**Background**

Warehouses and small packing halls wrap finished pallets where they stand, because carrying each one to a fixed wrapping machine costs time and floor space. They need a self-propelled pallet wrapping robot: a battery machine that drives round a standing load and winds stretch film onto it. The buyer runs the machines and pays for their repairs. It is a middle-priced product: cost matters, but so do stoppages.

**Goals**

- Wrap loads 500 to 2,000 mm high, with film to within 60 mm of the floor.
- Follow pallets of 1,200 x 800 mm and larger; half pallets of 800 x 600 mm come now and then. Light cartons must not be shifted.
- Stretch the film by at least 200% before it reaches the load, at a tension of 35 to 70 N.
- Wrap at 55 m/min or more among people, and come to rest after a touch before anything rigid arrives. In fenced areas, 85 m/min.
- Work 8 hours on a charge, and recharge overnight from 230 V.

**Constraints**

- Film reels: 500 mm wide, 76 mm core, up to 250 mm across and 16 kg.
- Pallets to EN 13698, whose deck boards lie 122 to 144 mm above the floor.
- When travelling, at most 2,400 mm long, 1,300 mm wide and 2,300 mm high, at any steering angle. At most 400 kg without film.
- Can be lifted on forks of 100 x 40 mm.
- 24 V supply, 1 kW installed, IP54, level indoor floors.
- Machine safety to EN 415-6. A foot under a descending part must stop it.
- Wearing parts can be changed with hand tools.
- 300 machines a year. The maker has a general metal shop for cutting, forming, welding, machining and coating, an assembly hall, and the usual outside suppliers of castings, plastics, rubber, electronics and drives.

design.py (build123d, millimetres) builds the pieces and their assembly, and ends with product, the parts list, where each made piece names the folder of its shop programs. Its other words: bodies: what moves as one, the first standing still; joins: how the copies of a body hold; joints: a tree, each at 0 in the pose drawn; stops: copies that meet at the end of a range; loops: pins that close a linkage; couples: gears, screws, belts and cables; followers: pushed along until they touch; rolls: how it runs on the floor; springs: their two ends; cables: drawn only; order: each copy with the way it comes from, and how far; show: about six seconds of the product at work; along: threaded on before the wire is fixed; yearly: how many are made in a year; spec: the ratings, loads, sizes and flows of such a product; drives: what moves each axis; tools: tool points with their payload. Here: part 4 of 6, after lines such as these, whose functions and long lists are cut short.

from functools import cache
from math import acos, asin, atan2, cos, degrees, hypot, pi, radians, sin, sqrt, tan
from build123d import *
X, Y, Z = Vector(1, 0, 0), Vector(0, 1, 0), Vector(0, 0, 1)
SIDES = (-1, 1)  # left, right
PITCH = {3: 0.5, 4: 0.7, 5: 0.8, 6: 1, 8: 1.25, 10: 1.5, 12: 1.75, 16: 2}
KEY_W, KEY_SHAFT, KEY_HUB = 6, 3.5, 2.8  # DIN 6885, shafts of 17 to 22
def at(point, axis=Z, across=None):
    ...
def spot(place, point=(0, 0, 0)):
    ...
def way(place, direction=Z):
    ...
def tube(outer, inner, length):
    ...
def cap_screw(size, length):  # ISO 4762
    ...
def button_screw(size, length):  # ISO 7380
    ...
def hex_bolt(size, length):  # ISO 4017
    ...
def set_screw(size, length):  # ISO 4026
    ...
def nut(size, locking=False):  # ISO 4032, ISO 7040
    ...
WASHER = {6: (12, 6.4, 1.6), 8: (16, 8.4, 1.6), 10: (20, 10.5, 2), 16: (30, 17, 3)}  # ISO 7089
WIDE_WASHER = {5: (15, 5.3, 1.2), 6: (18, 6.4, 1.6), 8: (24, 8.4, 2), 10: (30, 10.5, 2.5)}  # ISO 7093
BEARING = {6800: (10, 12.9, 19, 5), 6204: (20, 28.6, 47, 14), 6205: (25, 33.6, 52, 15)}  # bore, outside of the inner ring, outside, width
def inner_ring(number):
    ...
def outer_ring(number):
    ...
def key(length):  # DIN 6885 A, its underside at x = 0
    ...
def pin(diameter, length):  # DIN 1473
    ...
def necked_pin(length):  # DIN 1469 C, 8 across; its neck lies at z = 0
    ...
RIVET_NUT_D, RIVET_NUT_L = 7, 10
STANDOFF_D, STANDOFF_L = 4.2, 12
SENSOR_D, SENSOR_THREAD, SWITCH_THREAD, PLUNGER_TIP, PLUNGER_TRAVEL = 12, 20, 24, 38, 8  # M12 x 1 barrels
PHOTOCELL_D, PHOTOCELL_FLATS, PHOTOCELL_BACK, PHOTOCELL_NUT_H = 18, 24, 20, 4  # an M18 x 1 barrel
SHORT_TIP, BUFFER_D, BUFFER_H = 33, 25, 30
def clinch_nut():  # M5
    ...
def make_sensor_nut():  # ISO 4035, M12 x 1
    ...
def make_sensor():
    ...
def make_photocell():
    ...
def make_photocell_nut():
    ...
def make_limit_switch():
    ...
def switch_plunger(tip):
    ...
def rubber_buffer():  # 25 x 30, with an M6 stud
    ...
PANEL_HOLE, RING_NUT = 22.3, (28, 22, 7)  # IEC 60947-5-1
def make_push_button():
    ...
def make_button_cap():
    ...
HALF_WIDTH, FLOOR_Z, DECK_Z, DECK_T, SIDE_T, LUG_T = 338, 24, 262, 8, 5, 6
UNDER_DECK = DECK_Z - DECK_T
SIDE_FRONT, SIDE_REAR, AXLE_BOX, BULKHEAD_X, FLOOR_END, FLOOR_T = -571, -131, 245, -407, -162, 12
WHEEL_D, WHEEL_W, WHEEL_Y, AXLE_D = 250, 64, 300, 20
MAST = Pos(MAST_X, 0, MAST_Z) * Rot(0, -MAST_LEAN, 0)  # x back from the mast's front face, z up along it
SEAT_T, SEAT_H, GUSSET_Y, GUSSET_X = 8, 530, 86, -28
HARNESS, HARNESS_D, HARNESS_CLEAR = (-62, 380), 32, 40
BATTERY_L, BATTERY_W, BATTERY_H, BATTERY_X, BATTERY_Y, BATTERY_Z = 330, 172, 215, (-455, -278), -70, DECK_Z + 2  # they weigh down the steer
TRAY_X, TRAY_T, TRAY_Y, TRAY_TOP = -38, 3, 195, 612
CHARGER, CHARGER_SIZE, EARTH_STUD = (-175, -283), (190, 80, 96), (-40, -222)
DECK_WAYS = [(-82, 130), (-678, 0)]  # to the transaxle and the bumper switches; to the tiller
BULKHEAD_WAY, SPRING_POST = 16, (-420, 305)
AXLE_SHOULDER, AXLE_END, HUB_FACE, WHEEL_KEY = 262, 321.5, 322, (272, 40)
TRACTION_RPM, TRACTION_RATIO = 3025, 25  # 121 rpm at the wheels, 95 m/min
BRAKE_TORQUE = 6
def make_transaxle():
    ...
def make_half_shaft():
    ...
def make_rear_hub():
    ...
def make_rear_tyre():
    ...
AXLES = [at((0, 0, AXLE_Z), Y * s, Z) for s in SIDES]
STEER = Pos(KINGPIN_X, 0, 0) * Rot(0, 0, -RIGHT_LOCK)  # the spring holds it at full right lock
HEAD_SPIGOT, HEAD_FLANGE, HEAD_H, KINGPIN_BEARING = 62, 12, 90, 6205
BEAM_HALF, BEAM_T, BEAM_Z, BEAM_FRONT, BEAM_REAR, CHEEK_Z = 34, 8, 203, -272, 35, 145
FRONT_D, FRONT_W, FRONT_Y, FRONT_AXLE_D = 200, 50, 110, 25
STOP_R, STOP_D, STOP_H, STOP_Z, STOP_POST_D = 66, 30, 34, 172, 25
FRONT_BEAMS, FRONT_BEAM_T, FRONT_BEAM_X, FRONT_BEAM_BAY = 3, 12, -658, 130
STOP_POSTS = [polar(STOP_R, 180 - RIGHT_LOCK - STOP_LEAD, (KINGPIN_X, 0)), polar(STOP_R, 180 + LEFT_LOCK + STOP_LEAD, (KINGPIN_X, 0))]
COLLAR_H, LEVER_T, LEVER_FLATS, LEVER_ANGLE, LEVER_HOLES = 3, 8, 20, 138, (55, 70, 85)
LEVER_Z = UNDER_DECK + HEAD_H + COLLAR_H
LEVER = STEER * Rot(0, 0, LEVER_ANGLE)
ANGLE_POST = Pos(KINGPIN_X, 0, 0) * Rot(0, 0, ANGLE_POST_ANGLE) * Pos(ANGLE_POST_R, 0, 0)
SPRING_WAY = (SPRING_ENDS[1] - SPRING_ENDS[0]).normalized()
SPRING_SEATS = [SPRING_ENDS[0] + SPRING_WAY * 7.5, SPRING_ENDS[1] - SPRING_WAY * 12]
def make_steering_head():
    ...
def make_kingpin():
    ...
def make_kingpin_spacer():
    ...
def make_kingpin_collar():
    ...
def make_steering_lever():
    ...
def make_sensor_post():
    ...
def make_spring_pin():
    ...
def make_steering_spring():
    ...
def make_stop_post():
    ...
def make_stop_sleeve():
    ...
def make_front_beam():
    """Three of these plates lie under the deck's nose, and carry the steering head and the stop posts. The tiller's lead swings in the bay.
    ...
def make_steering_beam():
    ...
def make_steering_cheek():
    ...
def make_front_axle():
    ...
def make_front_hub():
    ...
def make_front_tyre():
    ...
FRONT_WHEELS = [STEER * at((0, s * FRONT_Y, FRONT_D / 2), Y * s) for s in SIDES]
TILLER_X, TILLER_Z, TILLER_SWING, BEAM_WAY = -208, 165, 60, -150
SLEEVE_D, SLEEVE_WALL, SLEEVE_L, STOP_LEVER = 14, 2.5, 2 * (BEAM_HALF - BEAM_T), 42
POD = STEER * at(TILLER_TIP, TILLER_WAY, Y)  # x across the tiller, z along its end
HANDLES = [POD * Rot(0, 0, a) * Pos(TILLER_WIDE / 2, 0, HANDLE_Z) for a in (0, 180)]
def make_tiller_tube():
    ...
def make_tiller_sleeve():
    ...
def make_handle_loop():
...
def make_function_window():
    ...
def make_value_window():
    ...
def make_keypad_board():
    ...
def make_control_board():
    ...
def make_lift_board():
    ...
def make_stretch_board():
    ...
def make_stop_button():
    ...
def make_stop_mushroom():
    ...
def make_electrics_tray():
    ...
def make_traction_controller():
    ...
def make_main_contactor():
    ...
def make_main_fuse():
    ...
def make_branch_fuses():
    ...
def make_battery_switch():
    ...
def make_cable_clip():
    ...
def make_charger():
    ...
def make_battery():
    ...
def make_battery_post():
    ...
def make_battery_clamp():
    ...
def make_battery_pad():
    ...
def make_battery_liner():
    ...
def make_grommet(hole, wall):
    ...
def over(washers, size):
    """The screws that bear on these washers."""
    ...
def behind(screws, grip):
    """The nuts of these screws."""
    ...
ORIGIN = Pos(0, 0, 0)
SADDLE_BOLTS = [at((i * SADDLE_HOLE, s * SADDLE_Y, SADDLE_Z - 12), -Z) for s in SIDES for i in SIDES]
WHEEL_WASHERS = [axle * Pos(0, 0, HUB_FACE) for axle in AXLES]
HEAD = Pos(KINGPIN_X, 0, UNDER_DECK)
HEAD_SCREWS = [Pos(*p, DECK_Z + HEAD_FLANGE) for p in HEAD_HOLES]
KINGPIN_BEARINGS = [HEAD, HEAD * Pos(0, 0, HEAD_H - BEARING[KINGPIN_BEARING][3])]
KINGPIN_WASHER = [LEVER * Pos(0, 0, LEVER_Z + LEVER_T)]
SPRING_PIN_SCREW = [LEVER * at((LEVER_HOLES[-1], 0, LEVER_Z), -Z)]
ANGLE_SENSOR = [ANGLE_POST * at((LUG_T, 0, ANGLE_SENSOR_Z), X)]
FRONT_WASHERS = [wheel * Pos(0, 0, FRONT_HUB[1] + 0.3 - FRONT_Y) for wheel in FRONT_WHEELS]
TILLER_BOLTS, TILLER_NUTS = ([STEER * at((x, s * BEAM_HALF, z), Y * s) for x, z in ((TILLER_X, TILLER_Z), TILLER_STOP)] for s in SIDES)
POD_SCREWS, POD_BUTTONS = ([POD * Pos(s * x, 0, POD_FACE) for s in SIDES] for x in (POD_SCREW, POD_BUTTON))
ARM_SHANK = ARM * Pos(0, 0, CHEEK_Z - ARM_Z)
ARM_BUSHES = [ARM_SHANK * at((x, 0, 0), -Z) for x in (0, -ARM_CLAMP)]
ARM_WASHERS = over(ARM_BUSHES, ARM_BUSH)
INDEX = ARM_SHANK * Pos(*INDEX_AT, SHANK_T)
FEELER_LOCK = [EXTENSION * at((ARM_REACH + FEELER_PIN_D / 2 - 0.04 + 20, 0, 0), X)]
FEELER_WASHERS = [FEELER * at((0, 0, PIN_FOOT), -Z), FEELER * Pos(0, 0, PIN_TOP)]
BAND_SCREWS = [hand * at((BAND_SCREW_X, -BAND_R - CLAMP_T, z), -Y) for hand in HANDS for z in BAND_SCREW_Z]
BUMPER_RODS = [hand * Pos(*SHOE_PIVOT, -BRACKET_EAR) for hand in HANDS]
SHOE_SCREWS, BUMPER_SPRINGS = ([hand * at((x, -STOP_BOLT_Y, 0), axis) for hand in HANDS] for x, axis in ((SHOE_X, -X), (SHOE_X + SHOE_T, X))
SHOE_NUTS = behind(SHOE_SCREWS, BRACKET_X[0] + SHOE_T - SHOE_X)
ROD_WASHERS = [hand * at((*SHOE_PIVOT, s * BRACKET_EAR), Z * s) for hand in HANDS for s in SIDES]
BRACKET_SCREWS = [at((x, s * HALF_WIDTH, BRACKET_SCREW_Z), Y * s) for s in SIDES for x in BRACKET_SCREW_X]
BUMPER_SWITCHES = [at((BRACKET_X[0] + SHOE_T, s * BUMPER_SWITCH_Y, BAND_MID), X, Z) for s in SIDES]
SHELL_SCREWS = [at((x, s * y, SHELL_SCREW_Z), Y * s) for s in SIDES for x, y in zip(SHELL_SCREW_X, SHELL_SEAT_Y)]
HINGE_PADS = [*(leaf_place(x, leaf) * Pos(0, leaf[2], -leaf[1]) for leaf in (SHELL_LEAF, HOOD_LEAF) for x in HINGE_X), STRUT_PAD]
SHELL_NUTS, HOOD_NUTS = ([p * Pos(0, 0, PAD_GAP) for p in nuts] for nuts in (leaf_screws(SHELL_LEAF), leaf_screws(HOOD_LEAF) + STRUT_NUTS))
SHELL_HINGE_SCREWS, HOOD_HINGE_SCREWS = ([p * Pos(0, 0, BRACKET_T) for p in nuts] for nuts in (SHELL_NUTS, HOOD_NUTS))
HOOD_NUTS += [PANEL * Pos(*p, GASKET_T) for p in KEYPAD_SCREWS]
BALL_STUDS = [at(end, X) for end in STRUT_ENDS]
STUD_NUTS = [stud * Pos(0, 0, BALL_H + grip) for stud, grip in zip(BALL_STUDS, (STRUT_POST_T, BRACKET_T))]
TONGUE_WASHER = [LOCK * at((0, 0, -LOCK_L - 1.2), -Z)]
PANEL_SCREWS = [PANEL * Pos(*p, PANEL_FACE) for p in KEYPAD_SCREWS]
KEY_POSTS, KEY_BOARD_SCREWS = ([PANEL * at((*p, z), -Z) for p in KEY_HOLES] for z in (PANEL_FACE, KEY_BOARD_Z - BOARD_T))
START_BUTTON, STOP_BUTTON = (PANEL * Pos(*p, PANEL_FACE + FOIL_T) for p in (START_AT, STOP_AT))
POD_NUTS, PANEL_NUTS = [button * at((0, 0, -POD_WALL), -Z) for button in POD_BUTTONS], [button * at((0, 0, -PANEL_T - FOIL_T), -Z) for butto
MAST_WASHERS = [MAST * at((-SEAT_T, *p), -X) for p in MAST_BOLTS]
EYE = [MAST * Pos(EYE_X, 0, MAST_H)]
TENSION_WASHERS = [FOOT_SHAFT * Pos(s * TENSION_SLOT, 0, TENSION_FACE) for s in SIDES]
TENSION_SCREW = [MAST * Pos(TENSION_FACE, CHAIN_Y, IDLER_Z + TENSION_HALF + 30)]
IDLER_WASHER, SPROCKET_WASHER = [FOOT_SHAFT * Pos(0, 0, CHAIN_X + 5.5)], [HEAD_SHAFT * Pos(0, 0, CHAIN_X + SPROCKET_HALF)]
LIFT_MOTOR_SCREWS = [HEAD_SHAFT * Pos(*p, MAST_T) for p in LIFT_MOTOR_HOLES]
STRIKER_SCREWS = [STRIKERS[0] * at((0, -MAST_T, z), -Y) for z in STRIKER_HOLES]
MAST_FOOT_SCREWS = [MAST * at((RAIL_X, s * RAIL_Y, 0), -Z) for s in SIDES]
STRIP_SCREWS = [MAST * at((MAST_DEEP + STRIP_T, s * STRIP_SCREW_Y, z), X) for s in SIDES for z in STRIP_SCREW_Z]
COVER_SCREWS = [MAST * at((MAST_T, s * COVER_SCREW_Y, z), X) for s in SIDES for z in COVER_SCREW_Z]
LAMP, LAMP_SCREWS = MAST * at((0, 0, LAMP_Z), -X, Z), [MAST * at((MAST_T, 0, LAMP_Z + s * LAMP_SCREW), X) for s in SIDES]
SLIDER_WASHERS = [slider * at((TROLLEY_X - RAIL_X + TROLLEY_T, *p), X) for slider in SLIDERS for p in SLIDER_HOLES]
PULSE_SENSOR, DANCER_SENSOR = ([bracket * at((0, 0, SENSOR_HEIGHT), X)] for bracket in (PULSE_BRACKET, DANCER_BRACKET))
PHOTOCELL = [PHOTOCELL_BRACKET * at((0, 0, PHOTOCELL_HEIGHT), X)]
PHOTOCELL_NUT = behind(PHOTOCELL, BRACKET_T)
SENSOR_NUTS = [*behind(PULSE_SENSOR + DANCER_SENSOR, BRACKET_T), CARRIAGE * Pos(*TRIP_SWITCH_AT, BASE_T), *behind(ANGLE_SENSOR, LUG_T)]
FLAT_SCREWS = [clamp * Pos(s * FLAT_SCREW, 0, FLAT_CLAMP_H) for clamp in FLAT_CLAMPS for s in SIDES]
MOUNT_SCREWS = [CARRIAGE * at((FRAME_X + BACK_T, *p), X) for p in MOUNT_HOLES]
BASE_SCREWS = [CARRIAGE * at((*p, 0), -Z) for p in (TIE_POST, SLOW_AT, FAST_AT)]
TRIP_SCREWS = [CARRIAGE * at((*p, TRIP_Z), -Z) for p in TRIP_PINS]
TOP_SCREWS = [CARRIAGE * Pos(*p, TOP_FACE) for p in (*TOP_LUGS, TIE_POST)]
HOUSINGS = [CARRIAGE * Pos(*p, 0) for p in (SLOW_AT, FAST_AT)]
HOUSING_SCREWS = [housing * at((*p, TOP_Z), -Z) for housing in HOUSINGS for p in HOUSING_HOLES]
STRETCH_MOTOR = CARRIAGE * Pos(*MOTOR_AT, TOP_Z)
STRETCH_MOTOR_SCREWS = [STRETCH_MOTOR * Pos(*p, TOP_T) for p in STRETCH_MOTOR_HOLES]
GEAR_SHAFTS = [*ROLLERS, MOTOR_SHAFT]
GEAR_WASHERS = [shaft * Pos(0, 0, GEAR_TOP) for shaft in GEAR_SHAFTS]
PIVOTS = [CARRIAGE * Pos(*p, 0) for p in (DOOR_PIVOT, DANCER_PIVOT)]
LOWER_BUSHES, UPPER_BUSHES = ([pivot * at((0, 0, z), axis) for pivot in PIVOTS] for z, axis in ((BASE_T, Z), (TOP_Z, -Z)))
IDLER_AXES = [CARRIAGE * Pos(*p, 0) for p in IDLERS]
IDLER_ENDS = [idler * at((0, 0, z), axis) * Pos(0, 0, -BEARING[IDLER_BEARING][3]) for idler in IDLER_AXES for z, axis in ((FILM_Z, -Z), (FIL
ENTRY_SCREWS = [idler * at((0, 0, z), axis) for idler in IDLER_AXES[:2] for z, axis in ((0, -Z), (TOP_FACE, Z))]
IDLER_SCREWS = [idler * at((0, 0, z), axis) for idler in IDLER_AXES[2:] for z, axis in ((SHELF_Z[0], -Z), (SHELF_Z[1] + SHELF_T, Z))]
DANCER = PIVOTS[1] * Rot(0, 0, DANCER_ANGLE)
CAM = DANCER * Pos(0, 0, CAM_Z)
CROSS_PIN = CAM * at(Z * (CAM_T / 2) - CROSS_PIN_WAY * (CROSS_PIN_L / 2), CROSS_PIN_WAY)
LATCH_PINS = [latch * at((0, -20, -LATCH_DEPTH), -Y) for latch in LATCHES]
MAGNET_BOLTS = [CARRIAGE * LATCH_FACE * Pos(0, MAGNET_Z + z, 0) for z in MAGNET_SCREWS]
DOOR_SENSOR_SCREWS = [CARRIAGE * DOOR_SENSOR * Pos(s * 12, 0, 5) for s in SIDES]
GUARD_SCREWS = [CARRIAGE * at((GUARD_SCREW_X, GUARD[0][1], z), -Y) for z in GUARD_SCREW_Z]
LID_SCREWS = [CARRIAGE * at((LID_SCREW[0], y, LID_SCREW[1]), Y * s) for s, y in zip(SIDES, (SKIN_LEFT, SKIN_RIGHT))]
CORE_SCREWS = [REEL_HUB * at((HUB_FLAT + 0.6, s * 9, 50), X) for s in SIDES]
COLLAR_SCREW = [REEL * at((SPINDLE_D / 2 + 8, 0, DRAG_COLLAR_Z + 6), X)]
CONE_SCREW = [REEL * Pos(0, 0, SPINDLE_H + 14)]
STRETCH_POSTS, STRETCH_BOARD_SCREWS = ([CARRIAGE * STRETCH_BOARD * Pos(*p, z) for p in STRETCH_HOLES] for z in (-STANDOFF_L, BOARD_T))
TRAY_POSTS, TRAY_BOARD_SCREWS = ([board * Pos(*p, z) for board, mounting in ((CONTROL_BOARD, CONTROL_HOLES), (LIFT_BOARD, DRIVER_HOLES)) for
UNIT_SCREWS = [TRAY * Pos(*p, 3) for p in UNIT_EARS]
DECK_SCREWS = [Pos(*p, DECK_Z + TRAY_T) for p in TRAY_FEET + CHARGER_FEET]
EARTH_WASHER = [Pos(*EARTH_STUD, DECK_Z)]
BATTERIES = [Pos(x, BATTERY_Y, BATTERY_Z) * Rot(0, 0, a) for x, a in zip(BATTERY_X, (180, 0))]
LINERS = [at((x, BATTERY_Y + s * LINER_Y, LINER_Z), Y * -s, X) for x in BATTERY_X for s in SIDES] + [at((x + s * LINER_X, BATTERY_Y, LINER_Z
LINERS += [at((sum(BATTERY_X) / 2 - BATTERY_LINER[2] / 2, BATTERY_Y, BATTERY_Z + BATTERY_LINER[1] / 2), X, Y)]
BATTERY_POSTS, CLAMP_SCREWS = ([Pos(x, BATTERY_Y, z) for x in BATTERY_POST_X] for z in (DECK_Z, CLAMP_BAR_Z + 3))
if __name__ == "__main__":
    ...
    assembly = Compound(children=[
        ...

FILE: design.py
        *[Pos(*p, UNDER_DECK) * make_grommet(25, DECK_T) for p in DECK_WAYS],  # Deck grommet
        *[at((BULKHEAD_X + FLOOR_T, s * BUMPER_SWITCH_Y, BAND_MID), -X) * make_grommet(BULKHEAD_WAY, FLOOR_T) for s in SIDES],  # Bulkhead grommet
        ORIGIN * make_transaxle(),  # Transaxle-1
        *[place * make_half_shaft() for place in AXLES],  # Half shaft
        *[place * cap_screw(8, 20) for place in SADDLE_BOLTS],  # Saddle screw
        *[place * Pos(AXLE_D / 2 - KEY_SHAFT, 0, WHEEL_KEY[0]) * key(WHEEL_KEY[1]) for place in AXLES],  # Wheel key
        *[place * make_rear_hub() for place in AXLES],  # Rear hub
        *[place * make_rear_tyre() for place in AXLES],  # Rear tyre
        *[place * tube(*WIDE_WASHER[10]) for place in WHEEL_WASHERS],  # Wheel washer
        *[place * hex_bolt(10, 20) for place in over(WHEEL_WASHERS, WIDE_WASHER[10])],  # Wheel bolt
        HEAD * make_steering_head(),  # Steering head-1
        *[place * cap_screw(8, 20) for place in HEAD_SCREWS],  # Head screw
        *[place * outer_ring(KINGPIN_BEARING) for place in KINGPIN_BEARINGS],  # Kingpin outer ring
        *[place * inner_ring(KINGPIN_BEARING) for place in KINGPIN_BEARINGS],  # Kingpin inner ring
        HEAD * Pos(0, 0, BEARING[KINGPIN_BEARING][3]) * make_kingpin_spacer(),  # Kingpin spacer-1
        HEAD * Pos(0, 0, HEAD_H) * make_kingpin_collar(),  # Kingpin collar-1
        LEVER * make_kingpin(),  # Kingpin-1
        LEVER * Pos(0, 0, LEVER_Z) * make_steering_lever(),  # Steering lever-1
        *[place * tube(*WIDE_WASHER[10]) for place in KINGPIN_WASHER],  # Kingpin washer
        *[place * hex_bolt(10, 20) for place in over(KINGPIN_WASHER, WIDE_WASHER[10])],  # Kingpin bolt
        LEVER * Pos(LEVER_HOLES[-1], 0, LEVER_Z + LEVER_T) * make_spring_pin(),  # Spring pin-1
        *[place * cap_screw(8, 20) for place in SPRING_PIN_SCREW],  # Spring pin screw
        at(SPRING_SEATS[0], SPRING_WAY) * make_steering_spring(),  # Steering spring-1
        *[Pos(*p, STOP_Z) * make_stop_post() for p in STOP_POSTS],  # Stop post
        *[Pos(*p, STOP_Z) * make_stop_sleeve() for p in STOP_POSTS],  # Stop sleeve
        *[Pos(0, 0, UNDER_DECK - k * FRONT_BEAM_T) * make_front_beam() for k in range(FRONT_BEAMS)],  # Front beam
        ANGLE_POST * make_sensor_post(),  # Sensor post-1
        *[place * make_sensor() for place in ANGLE_SENSOR],  # Steering sensor
        STEER * make_steering_beam(),  # Steering beam-1
        *[STEER * Pos(0, s * (BEAM_HALF - BEAM_T / 2), 0) * make_steering_cheek() for s in SIDES],  # Steering cheek
        STEER * at((0, 0, FRONT_D / 2), Y) * make_front_axle(),  # Front axle-1
        STEER * Pos(BEAM_WAY, 0, BEAM_Z - BEAM_T) * make_grommet(12, BEAM_T),  # Beam grommet-1
        STEER * make_outrigger(),  # Outrigger-1
        *[place * make_front_hub() for place in FRONT_WHEELS],  # Front hub
        *[place * make_front_tyre() for place in FRONT_WHEELS],  # Front tyre
        *[place * tube(*WIDE_WASHER[8]) for place in FRONT_WASHERS],  # Front washer
        *[place * button_screw(8, 16) for place in over(FRONT_WASHERS, WIDE_WASHER[8])],  # Front wheel screw
        STEER * make_tiller_tube(),  # Tiller tube-1
        *[place * make_handle_loop() for place in HANDLES],  # Handle loop
        POD * make_pod_plate(),  # Pod plate-1
        POD * make_button_pod(),  # Button pod-1
        *[place * button_screw(4, 40) for place in POD_SCREWS],  # Pod screw
        *[place * make_push_button() for place in POD_BUTTONS],  # Drive button
        *[place * make_button_cap() for place in POD_BUTTONS],  # Drive button cap
        *[place * tube(*RING_NUT) for place in POD_NUTS],  # Drive button nut
        *[place * Pos(0, 0, -BEAM_T - SLEEVE_L) * make_tiller_sleeve() for place in TILLER_BOLTS],  # Tiller sleeve
        *[place * hex_bolt(8, 80) for place in TILLER_BOLTS],  # Tiller bolt
        *[place * nut(8, True) for place in TILLER_NUTS],  # Tiller nut
        ARM_SHANK * make_arm_shank(),  # Arm shank-1
        *[place * make_arm_bush() for place in ARM_BUSHES],  # Arm bush
        INDEX * make_index_body(),  # Index body-1
        INDEX * make_index_pin(),  # Index pin-1
        *[place * tube(*WIDE_WASHER[10]) for place in ARM_WASHERS],  # Arm washer
        *[place * hex_bolt(10, 25) for place in over(ARM_WASHERS, WIDE_WASHER[10])],  # Arm bolt
        ARM * make_feeler_arm(),  # Feeler arm-1
        EXTENSION * make_feeler_extension(),  # Feeler extension-1
        EXTENSION * Pos(ARM_REACH, 0, 0) * make_feeler_block(),  # Feeler block-1
        *[place * hex_bolt(10, 20) for place in FEELER_LOCK],  # Feeler lock screw
        FEELER * make_feeler_pin(),  # Feeler pin-1
        FEELER * Pos(0, 0, FEELER_Z) * make_feeler_hub(),  # Feeler hub-1
        FEELER * Pos(0, 0, FEELER_Z) * make_feeler_tyre(),  # Feeler tyre-1
        *[place * tube(*WIDE_WASHER[8]) for place in FEELER_WASHERS],  # Feeler washer
        *[place * button_screw(8, 16) for place in over(FEELER_WASHERS, WIDE_WASHER[8])],  # Feeler screw
        ORIGIN * make_bumper_band(),  # Bumper band-1
        *[place * make_clamp_strip() for place in HANDS],  # Clamp strip
        *[place * make_bumper_shoe() for place in HANDS],  # Bumper shoe
        *[place * button_screw(5, 14) for place in BAND_SCREWS],  # Band screw
        *[place * make_bumper_bracket() for place in HANDS],  # Bumper bracket
        *[place * button_screw(5, 10) for place in BRACKET_SCREWS],  # Bracket screw
        *[place * make_bumper_rod() for place in BUMPER_RODS],  # Bumper rod
        *[place * make_bumper_spring() for place in BUMPER_SPRINGS],  # Bumper spring
        *[place * hex_bolt(6, 50) for place in SHOE_SCREWS],  # Shoe screw
        *[place * nut(6) for place in SHOE_NUTS],  # Shoe nut
        *[place * tube(*WIDE_WASHER[6]) for place in ROD_WASHERS],  # Rod washer
        *[place * hex_bolt(6, 12) for place in over(ROD_WASHERS, WIDE_WASHER[6])],  # Rod bolt
        *[place * make_limit_switch() for place in BUMPER_SWITCHES],  # Bumper switch
        *[place * switch_plunger(PLUNGER_TIP) for place in BUMPER_SWITCHES],  # Bumper switch plunger
        *[place * tube(*WASHER[6]) for place in SHELL_SCREWS],  # Shell washer
        *[place * button_screw(6, 16) for place in over(SHELL_SCREWS, WASHER[6])],  # Shell screw
        *[place * Pos(0, 0, -RIVET_NUT_L) * tube(RIVET_NUT_D, 5, RIVET_NUT_L) for place in SHELL_NUTS],  # Shell rivet nut
        *[place * rubber_foot(20, 8) for place in HOOD_BUFFERS],  # Hood buffer
        KEEPER * Pos(0, 0, -SHELL_WALL) * make_lock_keeper(),  # Lock keeper-1
        KEEPER * button_screw(5, 8),  # Keeper screw-1
        *[place * Pos(0, 0, -RIVET_NUT_L) * tube(RIVET_NUT_D, 5, RIVET_NUT_L) for place in HOOD_NUTS],  # Hood rivet nut
        *[place * Pos(0, 0, PAD_GAP - HINGE_PAD) * make_hinge_pad() for place in HINGE_PADS],  # Hinge pad
        *[leaf_place(x, SHELL_LEAF) * make_shell_leaf() for x in HINGE_X],  # Shell leaf
        *[leaf_place(x, HOOD_LEAF) * make_hood_leaf() for x in HINGE_X],  # Hood leaf
        *[place * button_screw(5, 12) for place in SHELL_HINGE_SCREWS],  # Shell leaf screw
        *[place * button_screw(5, 12) for place in HOOD_HINGE_SCREWS],  # Hood leaf screw
        STRUT_SEAT * make_strut_bracket(),  # Strut bracket-1
        STRUT * make_strut_rod(),  # Strut rod-1
        STRUT * make_strut_tube(),  # Strut tube-1
        *[place * make_ball_stud() for place in BALL_STUDS],  # Ball stud
        *[place * nut(6, True) for place in STUD_NUTS],  # Stud nut
        LOCK * make_lock_barrel(),  # Lock barrel-1
        LOCK * make_lock_wedge(),  # Lock wedge-1
        LOCK * at((0, 0, LOCK_NUT_Z), -Z) * tube(*LOCK_NUT),  # Lock nut-1
        LOCK * make_lock_plug(),  # Lock plug-1
        LOCK * make_lock_tongue(),  # Lock tongue-1
        *[place * tube(*WIDE_WASHER[5]) for place in TONGUE_WASHER],  # Tongue washer
        *[place * cap_screw(5, 10) for place in over(TONGUE_WASHER, WIDE_WASHER[5])],  # Tongue screw
        PANEL * Pos(0, 0, GASKET_T - GASKET_FREE) * make_keypad_gasket(),  # Keypad gasket-1
        PANEL * make_keypad_plate(),  # Keypad plate-1
        PANEL * Pos(0, 0, PANEL_FACE) * make_key_foil(),  # Key foil-1
        *[PANEL * Pos(*display[:2], GASKET_T) * make_function_window() for display in DISPLAYS[:2]],  # Function window
        PANEL * Pos(*DISPLAYS[2][:2], GASKET_T) * make_value_window(),  # Value window-1
        *[place * tube(STANDOFF_D, 3, KEY_STANDOFF) for place in KEY_POSTS],  # Keypad standoff
        PANEL * Pos(0, 0, KEY_BOARD_Z - BOARD_T) * make_keypad_board(),  # Keypad board-1
        *[place * cap_screw(3, 6) for place in KEY_BOARD_SCREWS],  # Keypad board screw
        *[place * button_screw(5, 12) for place in PANEL_SCREWS],  # Keypad screw
        START_BUTTON * make_push_button(),  # Start button-1
        START_BUTTON * make_button_cap(),  # Start button cap-1
        STOP_BUTTON * make_stop_button(),  # Emergency stop button-1
        STOP_BUTTON * make_stop_mushroom(),  # Emergency stop mushroom-1
        *[place * tube(*RING_NUT) for place in PANEL_NUTS],  # Keypad button nut
        MAST * make_mast(),  # Mast-1
        MAST * at((MAST_T, *MOTOR_WAY), -X) * make_grommet(16, MAST_T),  # Mast grommet-1
        MAST * at((0, *HARNESS), -X) * make_grommet(HARNESS_D, SEAT_T),  # Seat grommet-1
        MAST * make_mast_cap(),  # Mast cap-1
        MAST * Pos(0, 0, MAST_H - CAP_T) * make_eye_bar(),  # Eye bar-1
        MAST * make_partition(),  # Partition-1
        *[place * make_cable_strap() for place in STRAPS],  # Cable strap
        FLAT_CLAMPS[0] * make_clamp_pad(),  # Clamp pad-1
        *[place * make_cable_clamp() for place in FLAT_CLAMPS],  # Cable clamp
        *[place * cap_screw(4, 16) for place in FLAT_SCREWS],  # Cable clamp screw
        *[MAST * Pos(RAIL_X, s * RAIL_Y, FOOT_T) * make_guide_rail() for s in SIDES],  # Guide rail
        MAST * make_backing_plate(),  # Backing plate-1
        MAST * Pos(BACKING_FACE, CHAIN_Y, TENSION_LUG_Z) * make_tension_lug(),  # Tension lug-1
        PULSE_BRACKET * make_sensor_bracket(),  # Pulse sensor bracket-1
        *[place * make_sensor() for place in PULSE_SENSOR],  # Pulse sensor
        *[place * make_sensor_nut() for place in SENSOR_NUTS],  # Sensor nut

        *[place * make_lifting_eye() for place in EYE],  # Lifting eye
        *[place * tube(*WASHER[10]) for place in MAST_WASHERS],  # Mast washer
        *[place * hex_bolt(10, 25) for place in over(MAST_WASHERS, WASHER[10])],  # Mast bolt
        FOOT_SHAFT * make_tension_plate(),  # Tension plate-1
        FOOT_SHAFT * make_idler_axle(),  # Idler axle-1
        FOOT_SHAFT * Pos(0, 0, CHAIN_X - 5.5) * make_idler_bearing(),  # Idler sprocket bearing-1
        FOOT_SHAFT * make_idler_sprocket(),  # Idler sprocket-1
        *[place * tube(*WIDE_WASHER[6]) for place in IDLER_WASHER],  # Idler washer
        *[place * hex_bolt(6, 12) for place in over(IDLER_WASHER, WIDE_WASHER[6])],  # Idler bolt
        *[place * tube(*WASHER[8]) for place in TENSION_WASHERS],  # Tension washer
        *[place * button_screw(8, 20) for place in over(TENSION_WASHERS, WASHER[8])],  # Tension lock screw
        *[place * cap_screw(8, 30) for place in TENSION_SCREW],  # Tension screw
        HEAD_SHAFT * make_lift_gearmotor(),  # Lift gearmotor-1
        HEAD_SHAFT * make_lift_shaft(),  # Lift shaft-1
        *[place * cap_screw(6, 12) for place in LIFT_MOTOR_SCREWS],  # Lift motor screw
        HEAD_SHAFT * Pos(LIFT_SHAFT_D / 2 - KEY_SHAFT, 0, PULSE_X + 0.5) * key(22),  # Sprocket key-1
        HEAD_SHAFT * Pos(0, 0, PULSE_X) * make_pulse_wheel(),  # Pulse wheel-1
        HEAD_SHAFT * make_drive_sprocket(),  # Drive sprocket-1
        *[place * tube(*WIDE_WASHER[8]) for place in SPROCKET_WASHER],  # Sprocket washer
        *[place * button_screw(8, 16) for place in over(SPROCKET_WASHER, WIDE_WASHER[8])],  # Sprocket screw
        HEAD_SHAFT * make_chain(),  # Chain-1
        STRIKERS[0] * make_lower_striker(),  # Lower striker-1
        STRIKERS[1] * make_upper_striker(),  # Upper striker-1
        *[place * button_screw(5, 8) for place in STRIKER_SCREWS],  # Striker screw
        MAST * make_mast_foot(),  # Mast foot-1
        *[place * button_screw(6, 16) for place in MAST_FOOT_SCREWS],  # Mast foot screw
        MAST * Pos(BUFFER_X, 0, FOOT_T) * rubber_buffer(),  # Lift buffer-1
        MAST * Pos(TROLLEY_X + TROLLEY_T / 2, 45, MAST_H - CAP_T) * rubber_foot(20, 10),  # Upper buffer-1
        *[MAST * Pos(0, 0, STRIP_MID) * Rot(a, 0, 0) * make_cover_strip() for a in (180, 0)],  # Cover strip
        *[place * button_screw(5, 8) for place in STRIP_SCREWS],  # Strip screw
        *[place * clinch_nut() for place in behind(STRIP_SCREWS, STRIP_T + MAST_T)],  # Strip nut
        MAST * make_head_cover(),  # Head cover-1
        MAST * make_head_lid(),  # Head lid-1
        MAST * make_head_strap(),  # Head strap-1
        *[place * button_screw(5, 8) for place in COVER_SCREWS],  # Head cover screw
        *[place * clinch_nut() for place in behind(COVER_SCREWS, 2 * MAST_T)],  # Head cover nut
        LAMP * make_lamp_base(),  # Lamp base-1
        LAMP * make_lamp_lens(),  # Lamp lens-1
        *[place * cap_screw(4, 10) for place in LAMP_SCREWS],  # Lamp screw
        CARRIAGE * make_trolley_plate(),  # Trolley plate-1
        *[CARRIAGE * Pos(0, 0, z) * make_trolley_arm() for z in TROLLEY_ARMS],  # Trolley arm
        CARRIAGE * make_trolley_flange(),  # Trolley flange-1
        CARRIAGE * make_chain_anchor(),  # Chain anchor-1
        CARRIAGE * make_chain_lug(),  # Chain lug-1
        CARRIAGE * at((TROLLEY_X + TROLLEY_T, 0, TROLLEY_ARMS[1]), -X) * make_grommet(TROLLEY_WAY, TROLLEY_T),  # Trolley grommet-1
        *[place * make_slider() for place in SLIDERS],  # Slider
        *[place * tube(*WASHER[6]) for place in SLIDER_WASHERS],  # Slider washer
        *[place * hex_bolt(6, 25) for place in over(SLIDER_WASHERS, WASHER[6])],  # Slider screw
        *[place * make_limit_switch() for place in LIFT_SWITCHES],  # Lift switch
        *[place * switch_plunger(PLUNGER_TIP) for place in LIFT_SWITCHES],  # Lift switch plunger
        CARRIAGE * make_base_plate(),  # Base plate-1
        CARRIAGE * make_back_plate(),  # Back plate-1
        CARRIAGE * at((FRAME_X, 0, TROLLEY_ARMS[1]), X) * make_grommet(TROLLEY_WAY, BACK_T),  # Back grommet-1
        *[place * cap_screw(8, 12) for place in MOUNT_SCREWS],  # Carriage screw
        *[CARRIAGE * Pos(*p, TOP_Z) * make_top_lug() for p in TOP_LUGS],  # Top lug
        CARRIAGE * Pos(*TIE_POST, BASE_T) * make_tie_post(),  # Tie post-1
        *[place * button_screw(8, 16) for place in BASE_SCREWS],  # Base screw
        CARRIAGE * Pos(0, 0, TRIP_Z) * make_trip_plate(),  # Trip plate-1
        *[CARRIAGE * Pos(*p, 0) * make_trip_pin() for p in TRIP_PINS],  # Trip pin
        *[place * button_screw(5, 10) for place in TRIP_SCREWS],  # Trip screw
        TRIP_SWITCH * make_limit_switch(),  # Trip switch-1
        TRIP_SWITCH * switch_plunger(SHORT_TIP),  # Trip switch plunger-1
        CARRIAGE * make_top_plate(),  # Top plate-1
        CARRIAGE * Pos(*TOP_WAY, TOP_Z) * make_grommet(TOP_WAY_D, TOP_T),  # Carriage grommet-1
        CARRIAGE * Pos(*DOOR_PIVOT, TOP_FACE) * make_finger_guard(),  # Finger guard-1
        *[place * button_screw(8, 16) for place in TOP_SCREWS],  # Top screw
        *[CARRIAGE * Pos(LID_SCREW[0], y, TOP_FACE) * make_lid_lug() for y in (SKIN_LEFT + LID_T, SKIN_RIGHT - LID_T - TOP_T)],  # Lid lug
        DANCER_BRACKET * make_sensor_bracket(),  # Sensor bracket-1
        PHOTOCELL_BRACKET * make_photocell_bracket(),  # Photocell bracket-1
        *[place * make_sensor() for place in DANCER_SENSOR],  # Dancer sensor
        *[place * make_photocell() for place in PHOTOCELL],  # Photocell
        *[place * make_photocell_nut() for place in PHOTOCELL_NUT],  # Photocell nut
        *[place * make_roller_stub() for place in HOUSINGS],  # Roller stub
        *[place * Pos(0, 0, STUB_Z) * inner_ring(ROLLER_BEARING) for place in HOUSINGS],  # Lower inner ring
        *[place * Pos(0, 0, STUB_Z) * outer_ring(ROLLER_BEARING) for place in HOUSINGS],  # Lower outer ring
        *[place * make_roller_foot() for place in ROLLERS],  # Roller foot
        *[place * Pos(0, 0, ROLLER_Z[0]) * make_roller_core() for place in ROLLERS],  # Roller core
        *[place * Pos(0, 0, ROLLER_Z[0] + 3) * make_roller_cover() for place in ROLLERS],  # Roller cover
        *[place * make_roller_head() for place in ROLLERS],  # Roller head
        *[place * make_bearing_housing() for place in HOUSINGS],  # Bearing housing
        *[place * cap_screw(5, 16) for place in HOUSING_SCREWS],  # Housing screw
        *[place * Pos(0, 0, JOURNAL_Z) * inner_ring(ROLLER_BEARING) for place in HOUSINGS],  # Upper inner ring
        *[place * Pos(0, 0, JOURNAL_Z) * outer_ring(ROLLER_BEARING) for place in HOUSINGS],  # Upper outer ring
        STRETCH_MOTOR * make_stretch_gearmotor(),  # Stretch gearmotor-1
        MOTOR_SHAFT * make_stretch_shaft(),  # Stretch shaft-1
        *[place * cap_screw(6, 16) for place in STRETCH_MOTOR_SCREWS],  # Stretch motor screw
        *[place * Pos(JOURNAL_D / 2 - KEY_SHAFT, 0, GEAR_KEY[0]) * key(GEAR_KEY[1]) for place in GEAR_SHAFTS],  # Gear key
        ROLLERS[0] * Pos(0, 0, GEAR_Z) * make_slow_gear(),  # Slow gear-1
        ROLLERS[1] * Pos(0, 0, GEAR_Z) * make_fast_gear(),  # Fast gear-1
        MOTOR_SHAFT * Pos(0, 0, GEAR_Z) * make_slow_gear(),  # Motor gear-1
        *[place * tube(*WIDE_WASHER[8]) for place in GEAR_WASHERS],  # Gear washer
        *[place * button_screw(8, 16) for place in over(GEAR_WASHERS, WIDE_WASHER[8])],  # Gear screw
        *[place * make_pivot_bush() for place in LOWER_BUSHES + UPPER_BUSHES],  # Pivot bush
        *[place * Pos(0, 0, SHELF_Z[0] - PIVOT_SHIM[2]) * tube(*PIVOT_SHIM) for place in PIVOTS],  # Pivot shim
        PIVOTS[0] * make_pivot_rod(),  # Pivot rod-1
        CARRIAGE * make_door(),  # Door-1
        *[CARRIAGE * Pos(0, 0, z) * make_door_shelf() for z in SHELF_Z],  # Door shelf
        *[place * make_latch() for place in LATCHES],  # Latch
        *[place * make_latch_slider() for place in LATCHES],  # Latch slider
        *[place * pin(8, 45) for place in LATCH_PINS],  # Latch pin
        CARRIAGE * LATCH_FACE * Pos(0, MAGNET_Z, -DOOR_T) * make_door_magnet(),  # Door magnet-1
        *[place * button_screw(4, 8) for place in MAGNET_BOLTS],  # Magnet screw
        CARRIAGE * DOOR_SENSOR * make_door_sensor(),  # Door sensor-1
        *[place * cap_screw(4, 10) for place in DOOR_SENSOR_SCREWS],  # Door sensor screw
        DANCER * make_dancer_rod(),  # Dancer rod-1
        *[DANCER * Pos(0, 0, z) * make_dancer_arm() for z in SHELF_Z],  # Dancer arm
        CAM * make_dancer_cam(),  # Dancer cam-1
        CROSS_PIN * pin(CROSS_PIN_D, CROSS_PIN_L),  # Cross pin-1
        CARRIAGE * Pos(*DANCER_HOOKS[0], DANCER_SPRING_Z) * necked_pin(30),  # Cam pin-1
        *[CARRIAGE * Pos(*p, TOP_Z) * pin(CAM_STOP_D, 28) for p in CAM_STOPS],  # Cam stop
        CARRIAGE * Pos(*DANCER_HOOKS[1], TOP_FACE) * make_spring_anchor(),  # Spring anchor-1
        CARRIAGE * at(DANCER_SEATS[0], DANCER_SPRING_WAY) * make_dancer_spring(),  # Dancer spring-1
        *[place * Pos(0, 0, SHELF_Z[0] + SHELF_T) * make_idler_rod() for place in IDLER_AXES],  # Idler rod
        *[place * Pos(0, 0, FILM_Z) * make_idler_tube() for place in IDLER_AXES[:3] + IDLER_AXES[4:]],  # Idler tube
        IDLER_AXES[3] * Pos(0, 0, FILM_Z) * make_stretch_idler(),  # Stretch idler-1
        *[place * inner_ring(IDLER_BEARING) for place in IDLER_ENDS],  # Idler inner ring
        *[place * outer_ring(IDLER_BEARING) for place in IDLER_ENDS],  # Idler outer ring
        *[place * Pos(0, 0, z) * make_idler_spacer() for place in IDLER_AXES[:2] for z in (BASE_T, SHELF_Z[1])],  # Idler spacer
        *[place * button_screw(6, 30) for place in ENTRY_SCREWS],  # Entry idler screw
        *[place * button_screw(6, 16) for place in IDLER_SCREWS],  # Idler screw
        *[place * tube(STANDOFF_D, 3, STANDOFF_L) for place in STRETCH_POSTS],  # Carriage standoff
        CARRIAGE * STRETCH_BOARD * make_stretch_board(),  # Stretch driver board-1
        *[place * cap_screw(3, 6) for place in STRETCH_BOARD_SCREWS],  # Stretch board screw
        CARRIAGE * make_motor_guard(),  # Motor guard-1
        *[place * button_screw(5, 8) for place in GUARD_SCREWS],  # Guard screw
        *[place * clinch_nut() for place in behind(GUARD_SCREWS, GUARD_T + BACK_T)],  # Guard nut
        CARRIAGE * make_carriage_lid(),  # Carriage lid-1
        *[place * button_screw(5, 8) for place in LID_SCREWS],  # Lid screw
        REEL * make_reel_spindle(),  # Reel spindle-1
        REEL * Pos(0, 0, TRIP_Z) * rubber_foot(56, 4),  # Floor pad-1
        REEL * Pos(0, 0, BASE_T) * make_drag_disc(),  # Drag disc-1
        REEL_HUB * make_reel_hub(),  # Reel hub-1
        REEL_HUB * make_core_spring(),  # Core spring-1
        *[place * make_tapping_screw() for place in CORE_SCREWS],  # Core spring screw
        REEL * Pos(0, 0, HUB_TOP) * tube(*WASHER[SPINDLE_D]),  # Drag washer-1
        REEL * Pos(0, 0, HUB_TOP + WASHER[SPINDLE_D][2]) * make_drag_spring(),  # Drag spring-1
        REEL * Pos(0, 0, DRAG_COLLAR_Z) * make_drag_collar(),  # Drag collar-1
        *[place * set_screw(6, 8) for place in COLLAR_SCREW],  # Collar set screw
        REEL * Pos(0, 0, SPINDLE_H) * make_reel_cone(),  # Reel cone-1
        *[place * tube(*WIDE_WASHER[6]) for place in CONE_SCREW],  # Cone washer
        *[place * button_screw(6, 25) for place in over(CONE_SCREW, WIDE_WASHER[6])],  # Cone screw
        REEL * Pos(0, 0, FILM_Z) * make_film_reel(),  # Film reel-1
        ORIGIN * make_electrics_tray(),  # Electrics tray-1
        TRAY * Pos(*TRAY_WAY, -TRAY_T) * make_grommet(TRAY_WAY_D, TRAY_T),  # Tray grommet-1
        *[place * tube(STANDOFF_D, 3, STANDOFF_L) for place in TRAY_POSTS],  # Tray standoff
        CONTROL_BOARD * make_control_board(),  # Control board-1
        LIFT_BOARD * make_lift_board(),  # Lift driver board-1
        *[place * cap_screw(3, 6) for place in TRAY_BOARD_SCREWS],  # Board screw
        TRAY * Pos(*TRACTION_UNIT[0], 0) * make_traction_controller(),  # Traction controller-1
        TRAY * Pos(*CONTACTOR_UNIT[0], 0) * make_main_contactor(),  # Main contactor-1
        TRAY * Pos(*FUSE_UNIT[0], 0) * make_main_fuse(),  # Main fuse-1
        TRAY * Pos(*BRANCH_UNIT[0], 0) * make_branch_fuses(),  # Branch fuse block-1
        TRAY * Pos(*ISOLATOR_UNIT[0], 0) * make_battery_switch(),  # Battery switch-1
        TRAY * Pos(*LEAD_CLIP, 0) * make_cable_clip(),  # Cable clip-1
        *[place * button_screw(5, 8) for place in UNIT_SCREWS],  # Unit screw
        *[place * clinch_nut() for place in behind(UNIT_SCREWS, 3 + TRAY_T)],  # Unit nut
        Pos(*CHARGER, DECK_Z) * make_charger(),  # Charger-1
        *[place * cap_screw(6, 12) for place in DECK_SCREWS],  # Deck screw
        *[place * tube(*WASHER[6]) for place in EARTH_WASHER],  # Earth washer
        *[place * cap_screw(6, 10) for place in over(EARTH_WASHER, WASHER[6])],  # Earth screw
        *[place * make_battery() for place in BATTERIES],  # Battery
        Pos(0, BATTERY_Y, CLAMP_BAR_Z) * make_battery_clamp(),  # Battery clamp-1
        Pos(0, BATTERY_Y, CLAMP_BAR_Z) * make_battery_pad(),  # Battery pad-1
        *[place * make_battery_liner() for place in LINERS],  # Battery liner
        *[place * make_battery_post() for place in BATTERY_POSTS],  # Battery post
        *[place * cap_screw(8, 16) for place in CLAMP_SCREWS],  # Battery clamp screw
        ORIGIN * make_shell(),  # Shell-1
    ])


# ---------------------------------------------------------------- product

GREY, BLUE, YELLOW, ZINC, BLACK = "#9c9db0 paint", "#0b3f96 paint", "#f2df1d paint", "zinc steel", "black plastic"
S235, DC01, FREE_CUTTING, ACETAL = "mild steel S235", "steel DC01", "free-cutting steel 11SMnPb30", "acetal (POM)"
UP, BACK = way(MAST), way(MAST, X)


def copies(names):
    """'Deck, 2 Saddle, Battery-2' stands for Deck-1, Saddle-1, Saddle-2 and Battery-2."""
    found = []
    for name in names.split(", "):
        count, _, rest = name.partition(" ")
        found += [f"{rest}-{k + 1}" for k in range(int(count))] if count.isdigit() else [name if name[-1].isdigit() or name[0] == "@" else f"{name}-1"]
    return found


def xyz(vector):
    return [round(v, 5) for v in Vector(vector)]


def made(material, finish, names, **words):
    return {name: {"folder": name.lower().replace(" ", "_"), "material": material, "finish": finish, **words} for name in names.split(", ")}


def standard(sizes, **words):
    return {name: {"bought": size, **words} for size, names in sizes.items() for name in names.split(", ")}


def bought(what, *parts):
    """Each part: name, finish, material, grams, and its threads."""
    return {name: {"bought": what, "finish": finish, "material": material, "grams": grams, **({"threads": threads} if threads else {})} for name, finish, material, grams, *threads in parts}


def thread(size, start, direction, length, male=False, pitch=None):
    return {"male": male, "d": size, "pitch": pitch or PITCH[size], "from": xyz(start), "to": xyz(Vector(start) + direction * length)}


def joined(how, first, others):
    return [[copies(first)[0], other, how] for other in copies(others)]


def paired(how, firsts, others):
    return [[a, b, how] for a, b in zip(copies(firsts), copies(others))]


def joint(name, kind, on, place, axis=Z, limits=None, **words):
    return {"name": name, "type": kind, "on": on, "moves": name, "at": xyz(spot(place)), "axis": xyz(way(place, axis)), **({"range": list(limits)} if limits else {}), **words}


def stop(name, value, between):
    return {"joint": name, "at": value, "between": copies(between)}


def put(names, *moves, **words):
    """One step. Each move is a vector, from the place outward."""
    if len(moves) == 1:
        words |= {"from": xyz(moves[0].normalized()), "travel": round(moves[0].length)}
    return [{"put": copies(names), **({"path": [xyz(m) for m in moves]} if len(moves) > 1 else {}), **words}]


def axial(names, places, travel=45, first=1):
    """Copies that go in along their own z; those that point the same way share a step."""
    steps = {}
    for k, place in enumerate(places, first):
        steps.setdefault(tuple(xyz(way(place))), []).extend(f"{name}-{k}" for name in names.split(", "))
    return [step for direction, found in steps.items() for step in put(", ".join(found), Vector(direction) * travel)]


def group(name, *steps):
    return [{"group": name, "steps": sum(steps, [])}]


def cable(diameter, colour, *runs):
    """Each run: a body, the frame of its points, and the points."""
    points = [(body, spot(frame, p)) for body, frame, *path in runs for p in path]
    ends = [points[0], *points, points[-1]]
    through = [[body, xyz(p), xyz((c - a).normalized())] for (_, a), (body, p), (_, c) in zip(ends, points, ends[2:])]
    return {"d": diameter, "finish": f"{colour} rubber", "through": through}


def driven(distance):
    """The robot runs along a load; its free wheels roll with it."""
    return {"roll": distance, **{name: round(degrees(2 * distance / d)) for name, d in (("left front wheel", FRONT_D), ("right front wheel", FRONT_D), ("feeler wheel", -FEELER_D))}}


BARREL_THREAD = [thread(SENSOR_D, (0, 0, 0), -Z, length, True, 1) for length in (SENSOR_THREAD, SWITCH_THREAD)]
BUTTON_THREAD = thread(22, (0, 0, 0), -Z, 16, True, 1.5)
PIECES = {
    **made(S235, GREY, "Deck, Left side, Right side, Floor pan, Fork pocket, Fork stop, Saddle, Mast seat, Gusset, Shell lug, Spring post, Strut post, Sensor post, Front beam, Stop post, Battery tray, Battery post"),
    **made(S235, GREY, "Kingpin, Steering beam, Steering cheek, Front axle, Outrigger, Tiller tube, Handle loop, Pod plate, Arm shank, Feeler arm, Feeler extension, Feeler block"),
    **made(S235, BLUE, "Mast, Mast cap, Eye bar, Guide rail, Backing plate, Partition, Cable strap, Clamp pad, Tension lug, Upper striker, Mast foot, Head lid, Head strap"),
    **made(S235, BLUE, "Pulse sensor bracket", folder="sensor_bracket"),
    **made(DC01, BLUE, "Head cover"),
    **made(S235, YELLOW, "Trolley plate, Trolley arm, Trolley flange, Chain anchor, Chain lug, Back plate, Top lug, Top plate, Spring anchor, Finger guard, Lid lug, Sensor bracket, Photocell bracket, Door shelf, Dancer arm, Pivot rod, Dancer rod"),
    **made("structural steel S355", YELLOW, "Base plate, Reel spindle"),
    **made(DC01, YELLOW, "Door"),
    **made(S235, ZINC, "Tiller sleeve, Arm bush, Strut bracket, Lock keeper, Steering lever, Clamp strip, Bumper shoe, Bumper bracket, Tension plate, Idler axle, Pulse wheel, Lower striker, Dancer cam, Stretch idler, Electrics tray, Battery clamp"),
    **made(S235, "steel", "Steering head, Kingpin spacer, Kingpin collar, Roller head"),
    **made(FREE_CUTTING, ZINC, "Spring pin, Feeler pin, Bumper rod, Trip pin, Roller stub"),
    **made("steel C45", "blackened steel", "Slow gear, Fast gear"),
    **made("steel C45", "blackened steel", "Motor gear", folder="slow_gear"),
    **made("aluminium 6061-T6", "aluminium", "Bearing housing, Tie post, Roller foot, Roller core, Idler rod, Idler tube"),
    **made("aluminium 6061-T6", "black anodised aluminium", "Idler spacer"),
    # The covers behind the axle are light, to keep the weight on the steered wheels.
    **made("aluminium 5052-H32", YELLOW, "Trip plate, Motor guard, Carriage lid"),
    **made("aluminium 5052-H32", BLUE, "Cover strip"),
    **made("aluminium 5052-H32", "#6f9fd8 paint", "Keypad plate"),
    **made("spring steel", "steel", "Steering spring, Bumper spring, Dancer spring, Drag spring"),
    **made("stainless spring steel 301", "steel", "Core spring", flexible=True),
    **made(ACETAL, "white plastic", "Slider"),
    **made(ACETAL, BLACK, "Lock wedge, Pivot bush, Reel hub, Reel cone"),
    **made("ABS", "#0f479f plastic", "Shell"),
    **made("HDPE", "#f7e92b plastic", "Hood"),
    **made("PP", BLACK, "Bumper band"),
    **made("ABS", "#9c9db0 plastic", "Button pod"),
    **made("acrylic", "#a5202a plastic", "Function window, Value window"),
    **made("PET", "#6f9fd8 plastic", "Key foil"),
    **made("rubber EPDM", "black rubber", "Hinge pad, Keypad gasket"),
    **made("rubber NBR", "black rubber", "Stop sleeve, Roller cover"),
    **made("foam", "black rubber", "Battery pad, Battery liner"),
    **made("felt", "grey felt", "Drag disc"),
    **made("FR4", "green", "Keypad board, Control board, Lift driver board, Stretch driver board"),

    **standard({
        "ISO7380 M4x8": "Magnet screw",
        "ISO7380 M4x40 with nylon patch": "Pod screw",
        "ISO7380 M5x8": "Striker screw, Strip screw, Head cover screw, Guard screw, Lid screw, Unit screw",
        "ISO7380 M5x8 with nylon patch": "Keeper screw",
        "ISO7380 M5x10": "Bracket screw",
        "ISO7380 M5x10 with thread lock": "Trip screw",
        "ISO7380 M5x12": "Shell leaf screw, Hood leaf screw, Keypad screw",
        "ISO7380 M5x14 with thread lock": "Band screw",
        "ISO7380 M6x16 with nylon patch": "Shell screw",
        "ISO7380 M6x16 with thread lock": "Idler screw, Mast foot screw",
        "ISO7380 M6x25": "Cone screw",
        "ISO7380 M6x30 with thread lock": "Entry idler screw",
        "ISO7380 M8x16 with thread lock": "Front wheel screw, Feeler screw, Sprocket screw, Base screw, Top screw, Gear screw",
        "ISO7380 M8x20 with thread lock": "Tension lock screw",
        "ISO4017 M6x12 with thread lock": "Rod bolt, Idler bolt",
        "ISO4017 M6x25": "Slider screw",
        "ISO4017 M6x50": "Shoe screw",
        "ISO4017 M8x80": "Tiller bolt",
        "ISO4017 M10x20 with nylon patch": "Feeler lock screw",
        "ISO4017 M10x20 with thread lock": "Wheel bolt, Kingpin bolt",
        "ISO4017 M10x25 with thread lock": "Mast bolt, Arm bolt",
        "ISO7040 M6": "Stud nut",
        "ISO7040 M8": "Tiller nut",
        "ISO4032 M6": "Shoe nut",
        "ISO7089 M6": "Shell washer, Slider washer, Earth washer",
        "ISO7089 M8": "Tension washer",
        "ISO7089 M10": "Mast washer",
        "ISO7089 M16": "Drag washer",
        "TAPPING 4.2x9.5": "Core spring screw",
    }, finish=ZINC),
    **standard({
        "ISO4762 M3x6": "Keypad board screw, Stretch board screw, Board screw",
        "ISO4762 M4x10": "Lamp screw, Door sensor screw",
        "ISO4762 M4x16 with thread lock": "Cable clamp screw",
        "ISO4762 M5x10 with thread lock": "Tongue screw",
        "ISO4762 M5x16": "Housing screw",
        "ISO4762 M6x10": "Earth screw",
        "ISO4762 M6x12 with thread lock": "Lift motor screw, Deck screw",
        "ISO4762 M6x16 with thread lock": "Stretch motor screw",
        "ISO4762 M8x12 with thread lock": "Carriage screw",
        "ISO4762 M8x16 with thread lock": "Battery clamp screw",
        "ISO4762 M8x20 with thread lock": "Saddle screw, Head screw, Spring pin screw",
        "ISO4762 M8x30": "Tension screw",
        "ISO4026 M6x8": "Collar set screw",
        "ISO4035 M12x1": "Sensor nut",
        "CLINCH M5": "Strip nut, Head cover nut, Guard nut, Unit nut",
        f"STANDOFF M3x{KEY_STANDOFF}": "Keypad standoff",
        f"STANDOFF M3x{STANDOFF_L}": "Carriage standoff, Tray standoff",
        f"BEARING {KINGPIN_BEARING}": "Kingpin inner ring, Kingpin outer ring",
        f"BEARING {ROLLER_BEARING}": "Lower inner ring, Lower outer ring, Upper inner ring, Upper outer ring",
        f"BEARING {IDLER_BEARING}": "Idler inner ring, Idler outer ring",
        "FOOT 20x8": "Hood buffer",
        "FOOT 20x10": "Upper buffer",
        "FOOT 56x4": "Floor pad",
    }),
    **bought("wide washer ISO 7093, 5", ("Tongue washer", ZINC, "steel", 1.5)),
    **bought("wide washer ISO 7093, 6", *[(f"{name} washer", ZINC, "steel", 3) for name in ("Rod", "Idler", "Cone")]),
    **bought("wide washer ISO 7093, 8", *[(f"{name} washer", ZINC, "steel", 6) for name in ("Front", "Feeler", "Sprocket", "Gear")]),
    **bought("wide washer ISO 7093, 10", *[(f"{name} washer", ZINC, "steel", 12) for name in ("Wheel", "Kingpin", "Arm")]),
    **bought("shim ring DIN 988 12 x 18 x 1.5", ("Pivot shim", ZINC, "steel", 2)),
    **bought("rubber washer 16 x 6.4 x 4", ("Shell pad", "black rubber", "rubber EPDM", 1)),
    **bought("parallel key DIN 6885 A 6 x 6 x 40", ("Wheel key", "steel", "steel", 11)),
    **bought("parallel key DIN 6885 A 6 x 6 x 22", ("Sprocket key", "steel", "steel", 6)),
    **bought("parallel key DIN 6885 A 6 x 6 x 16", ("Gear key", "steel", "steel", 4)),
    **bought("grooved pin with neck DIN 1469 C 8 x 30", ("Cam pin", "steel", "steel", 11)),
    **bought("grooved pin DIN 1473 5 x 32", ("Cross pin", "steel", "steel", 5)),
    **bought("grooved pin DIN 1473 10 x 28", ("Cam stop", "steel", "steel", 17)),
    **bought("grooved pin DIN 1473 8 x 45", ("Latch pin", "steel", "steel", 18)),
    **bought("blind rivet nut M5", *[(f"{name} rivet nut", ZINC, "steel", 2, thread(5, (0, 0, RIVET_NUT_L), -Z, RIVET_NUT_L)) for name in ("Shell", "Hood")]),
    **{name: piece for hole, names in ((40, "Tray"), (32, "Seat Trolley Back"), (25, "Deck Carriage"), (16, "Mast Bulkhead"), (12, "Beam"))
       for name, piece in bought(f"cable grommet for a {hole} hole", *[(f"{word} grommet", "black rubber", "rubber", hole // 8) for word in names.split()]).items()},
    **bought("screw-on cable clip 6 mm", ("Cable clip", BLACK, "PA6", 1)),
    **bought("screw-on clamp for flat cable 24 x 6.5", ("Cable clamp", BLACK, "PA6", 3)),
    **bought("spring-loaded indexing plunger M16 x 1.5, pin 8", ("Index body", ZINC, "steel", 40, thread(INDEX_THREAD, (0, 0, 0), -Z, SHANK_T - 0.5, True, 1.5)), ("Index pin", BLACK, "steel", 35)),
    **bought("eye bolt DIN 580 M12", ("Lifting eye", ZINC, "steel", 180, thread(EYE_D, (0, 0, 0), -Z, EYE_THREAD, True))),
    **bought("set collar DIN 705 A 16", ("Drag collar", ZINC, "steel", 38, thread(6, (14, 0, 6), -X, 6))),
    **bought("rubber buffer 25 x 30, M6", ("Lift buffer", "black rubber", "rubber", 25, thread(6, (0, 0, 0), -Z, 6, True))),
    **bought(f"transaxle with differential, DC motor 24 V 500 W {TRACTION_RPM} rpm, gearbox {TRACTION_RATIO}:1, encoder and spring brake of {BRAKE_TORQUE} N m",
             ("Transaxle", "dark grey paint", "aluminium", 14000), ("Half shaft", "steel", "steel", 900, thread(10, (0, 0, AXLE_END), -Z, 22))),
    **bought("drive wheel 250 x 64, rubber on aluminium, keyed bore 20", ("Rear hub", "aluminium", "aluminium", 1700), ("Rear tyre", "#26262a rubber", "rubber", 1300)),
    **bought("wheel 200 x 50, rubber on cast iron, greased plain bore 20", ("Front hub", "black paint", "cast iron", 3200), ("Front tyre", "#26262a rubber", "rubber", 650)),
    **bought("foam-filled wheel 3.00-4, plain bore 20", ("Feeler hub", BLACK, "PA6", 350), ("Feeler tyre", "#26262a rubber", "foam", 1100)),
    **bought(f"DC motor 24 V 200 W {LIFT_RPM} rpm with self-locking worm gearbox {LIFT_RATIO}:1",
             ("Lift gearmotor", "dark grey paint", "aluminium", 5400, *[thread(6, (*p, 0), -Z, 12) for p in LIFT_MOTOR_HOLES]),
             ("Lift shaft", "steel", "steel", 300, thread(8, (0, 0, CHAIN_X + SPROCKET_HALF - 0.3), -Z, 17))),
    **bought("sprocket 08B-1, 15 teeth, keyed bore 18", ("Drive sprocket", "blackened steel", "steel", 240)),
    **bought("idler sprocket 08B-1, 15 teeth, with ball bearing", ("Idler sprocket", "blackened steel", "steel", 150), ("Idler sprocket bearing", "steel", "steel", 15)),
    **bought("roller chain ISO 606 08B-1, with a connecting link at each end", ("Chain", "blackened steel", "steel", 2600)),
    **bought(f"DC motor 24 V 250 W {STRETCH_RPM} rpm with planetary gearbox {STRETCH_RATIO}:1 and encoder",
             ("Stretch gearmotor", "black paint", "steel", 5200, *[thread(6, (*p, 0), -Z, 13) for p in STRETCH_MOTOR_HOLES]),
             ("Stretch shaft", "steel", "steel", 300, thread(8, (0, 0, GEAR_TOP - 0.3), -Z, 17))),
    **{name: piece for word, kind in (("Bumper", "2 NC"), ("Lift", "1 NC"), ("Trip", "short plunger, 2 NC"))
       for name, piece in bought(f"plunger limit switch M12, {kind}, 24 V 3 A", (f"{word} switch", "steel", "brass", 40, BARREL_THREAD[1]), (f"{word} switch plunger", "steel", "steel", 8)).items()},
    **bought("inductive sensor M12, 24 V PNP, the lift's encoder", ("Pulse sensor", "steel", "brass", 25, BARREL_THREAD[0])),
    **bought("analogue inductive sensor M12, range 6 mm, 24 V, 0 to 10 V", *[(f"{name} sensor", "steel", "brass", 25, BARREL_THREAD[0]) for name in ("Dancer", "Steering")]),
    **bought("diffuse photocell M18, range 1000 mm, adjustable, 24 V PNP", ("Photocell", BLACK, "brass", 50, thread(PHOTOCELL_D, (0, 0, 0), -Z, SENSOR_THREAD, True, 1))),
    **bought("lock nut M18 x 1", ("Photocell nut", "steel", "brass", 8, thread(PHOTOCELL_D, (0, 0, 0), Z, PHOTOCELL_NUT_H, pitch=1))),
    **bought("coded magnetic door switch 24 V, two channels", ("Door sensor", BLACK, "PA6", 15)),
    **bought("coded magnet for a door switch", ("Door magnet", BLACK, "PA6", 15, *[thread(4, (0, y, 0), -Z, 8) for y in MAGNET_SCREWS])),
    **bought("push button 22 mm, white, 2 NO, 24 V", ("Drive button", "dark grey plastic", "PA6", 15, BUTTON_THREAD), ("Drive button cap", "white plastic", "PC", 3)),
    **bought("push button 22 mm, green, 1 NO, 24 V", ("Start button", BLACK, "PA6", 15, BUTTON_THREAD), ("Start button cap", "green plastic", "PC", 3)),
    **bought("emergency stop button 22 mm, 2 NC, 24 V", ("Emergency stop button", "yellow plastic", "PA6", 40, BUTTON_THREAD), ("Emergency stop mushroom", "red plastic", "PC", 12)),
    **bought("ring nut M22 x 1.5", *[(f"{name} button nut", BLACK, "PA6", 2, thread(22, (0, 0, 0), Z, RING_NUT[2], pitch=1.5)) for name in ("Drive", "Keypad")]),
    **bought("flashing LED lamp 24 V 2 W", ("Lamp base", BLACK, "PC", 50, *[thread(4, (s * LAMP_SCREW, 0, 0), Z, 10) for s in SIDES]), ("Lamp lens", "red plastic", "PC", 25)),
    **bought("butt hinge 60 mm", ("Shell leaf", BLACK, "zinc", 70), ("Hood leaf", BLACK, "zinc", 60)),
    **bought("gas spring 6/15, 100 N, 430 long, with ball joints M6",
             ("Strut rod", "steel", "steel", 60), ("Strut tube", "black paint", "steel", 110), ("Ball stud", ZINC, "steel", 10, thread(6, (0, 0, BALL_H + STUD_L), -Z, STUD_L, True))),
    **bought("quarter-turn cam lock 19 mm with detents", ("Lock barrel", "chrome", "zinc", 90, thread(LOCK_D, (0, 0, 0), -Z, LOCK_L - 2, True, 1)), ("Lock plug", "chrome", "zinc", 60, thread(5, (0, 0, -LOCK_L - 1), Z, 10))),
    **bought("ring nut M19 x 1", ("Lock nut", ZINC, "steel", 9, thread(LOCK_D, (0, 0, 0), Z, LOCK_NUT[2], pitch=1))),
    **bought("tongue 55 mm for a cam lock", ("Lock tongue", ZINC, "steel", 20)),
    **bought("snap-in slide latch with detents", ("Latch", BLACK, "PA6", 28), ("Latch slider", BLACK, "PA6", 18)),
    **bought("gel battery 12 V 110 Ah", ("Battery", "dark grey plastic", "PP", 33000)),
    **bought("high-frequency charger 230 V to 24 V 12 A, with fused IEC inlet, earthed case and drive-inhibit contact", ("Charger", "aluminium", "aluminium", 1600)),
    **bought("DC traction controller 24 V 70 A with ramps and brake output", ("Traction controller", "aluminium", "aluminium", 600)),
    **bought("main contactor 24 V 80 A with mirror contact", ("Main contactor", BLACK, "PA6", 350)),
    **bought("strip fuse 60 A in its holder", ("Main fuse", BLACK, "PA6", 70)),
    **bought("blade fuse block 32 V, four ways: 15 A, 7.5 A, 25 A and 25 A", ("Branch fuse block", BLACK, "PA6", 80)),
    **bought("battery switch 24 V 100 A with key", ("Battery switch", "red plastic", "PA6", 150)),
    "Film reel": {"bought": "stretch film, 500 wide on a 76 core, partly used", "finish": "#e9e9ee plastic", "material": "LDPE", "grams": 6300, "prop": True},
}

IDLER_BODIES = {"entry": "lift", "exit": "lift", "first door": "door", "second door": "door", "dancer": "dancer"}
IDLER_TUBES = copies("3 Idler tube, Stretch idler, Idler tube-4")
BODIES = {
    "chassis": [],
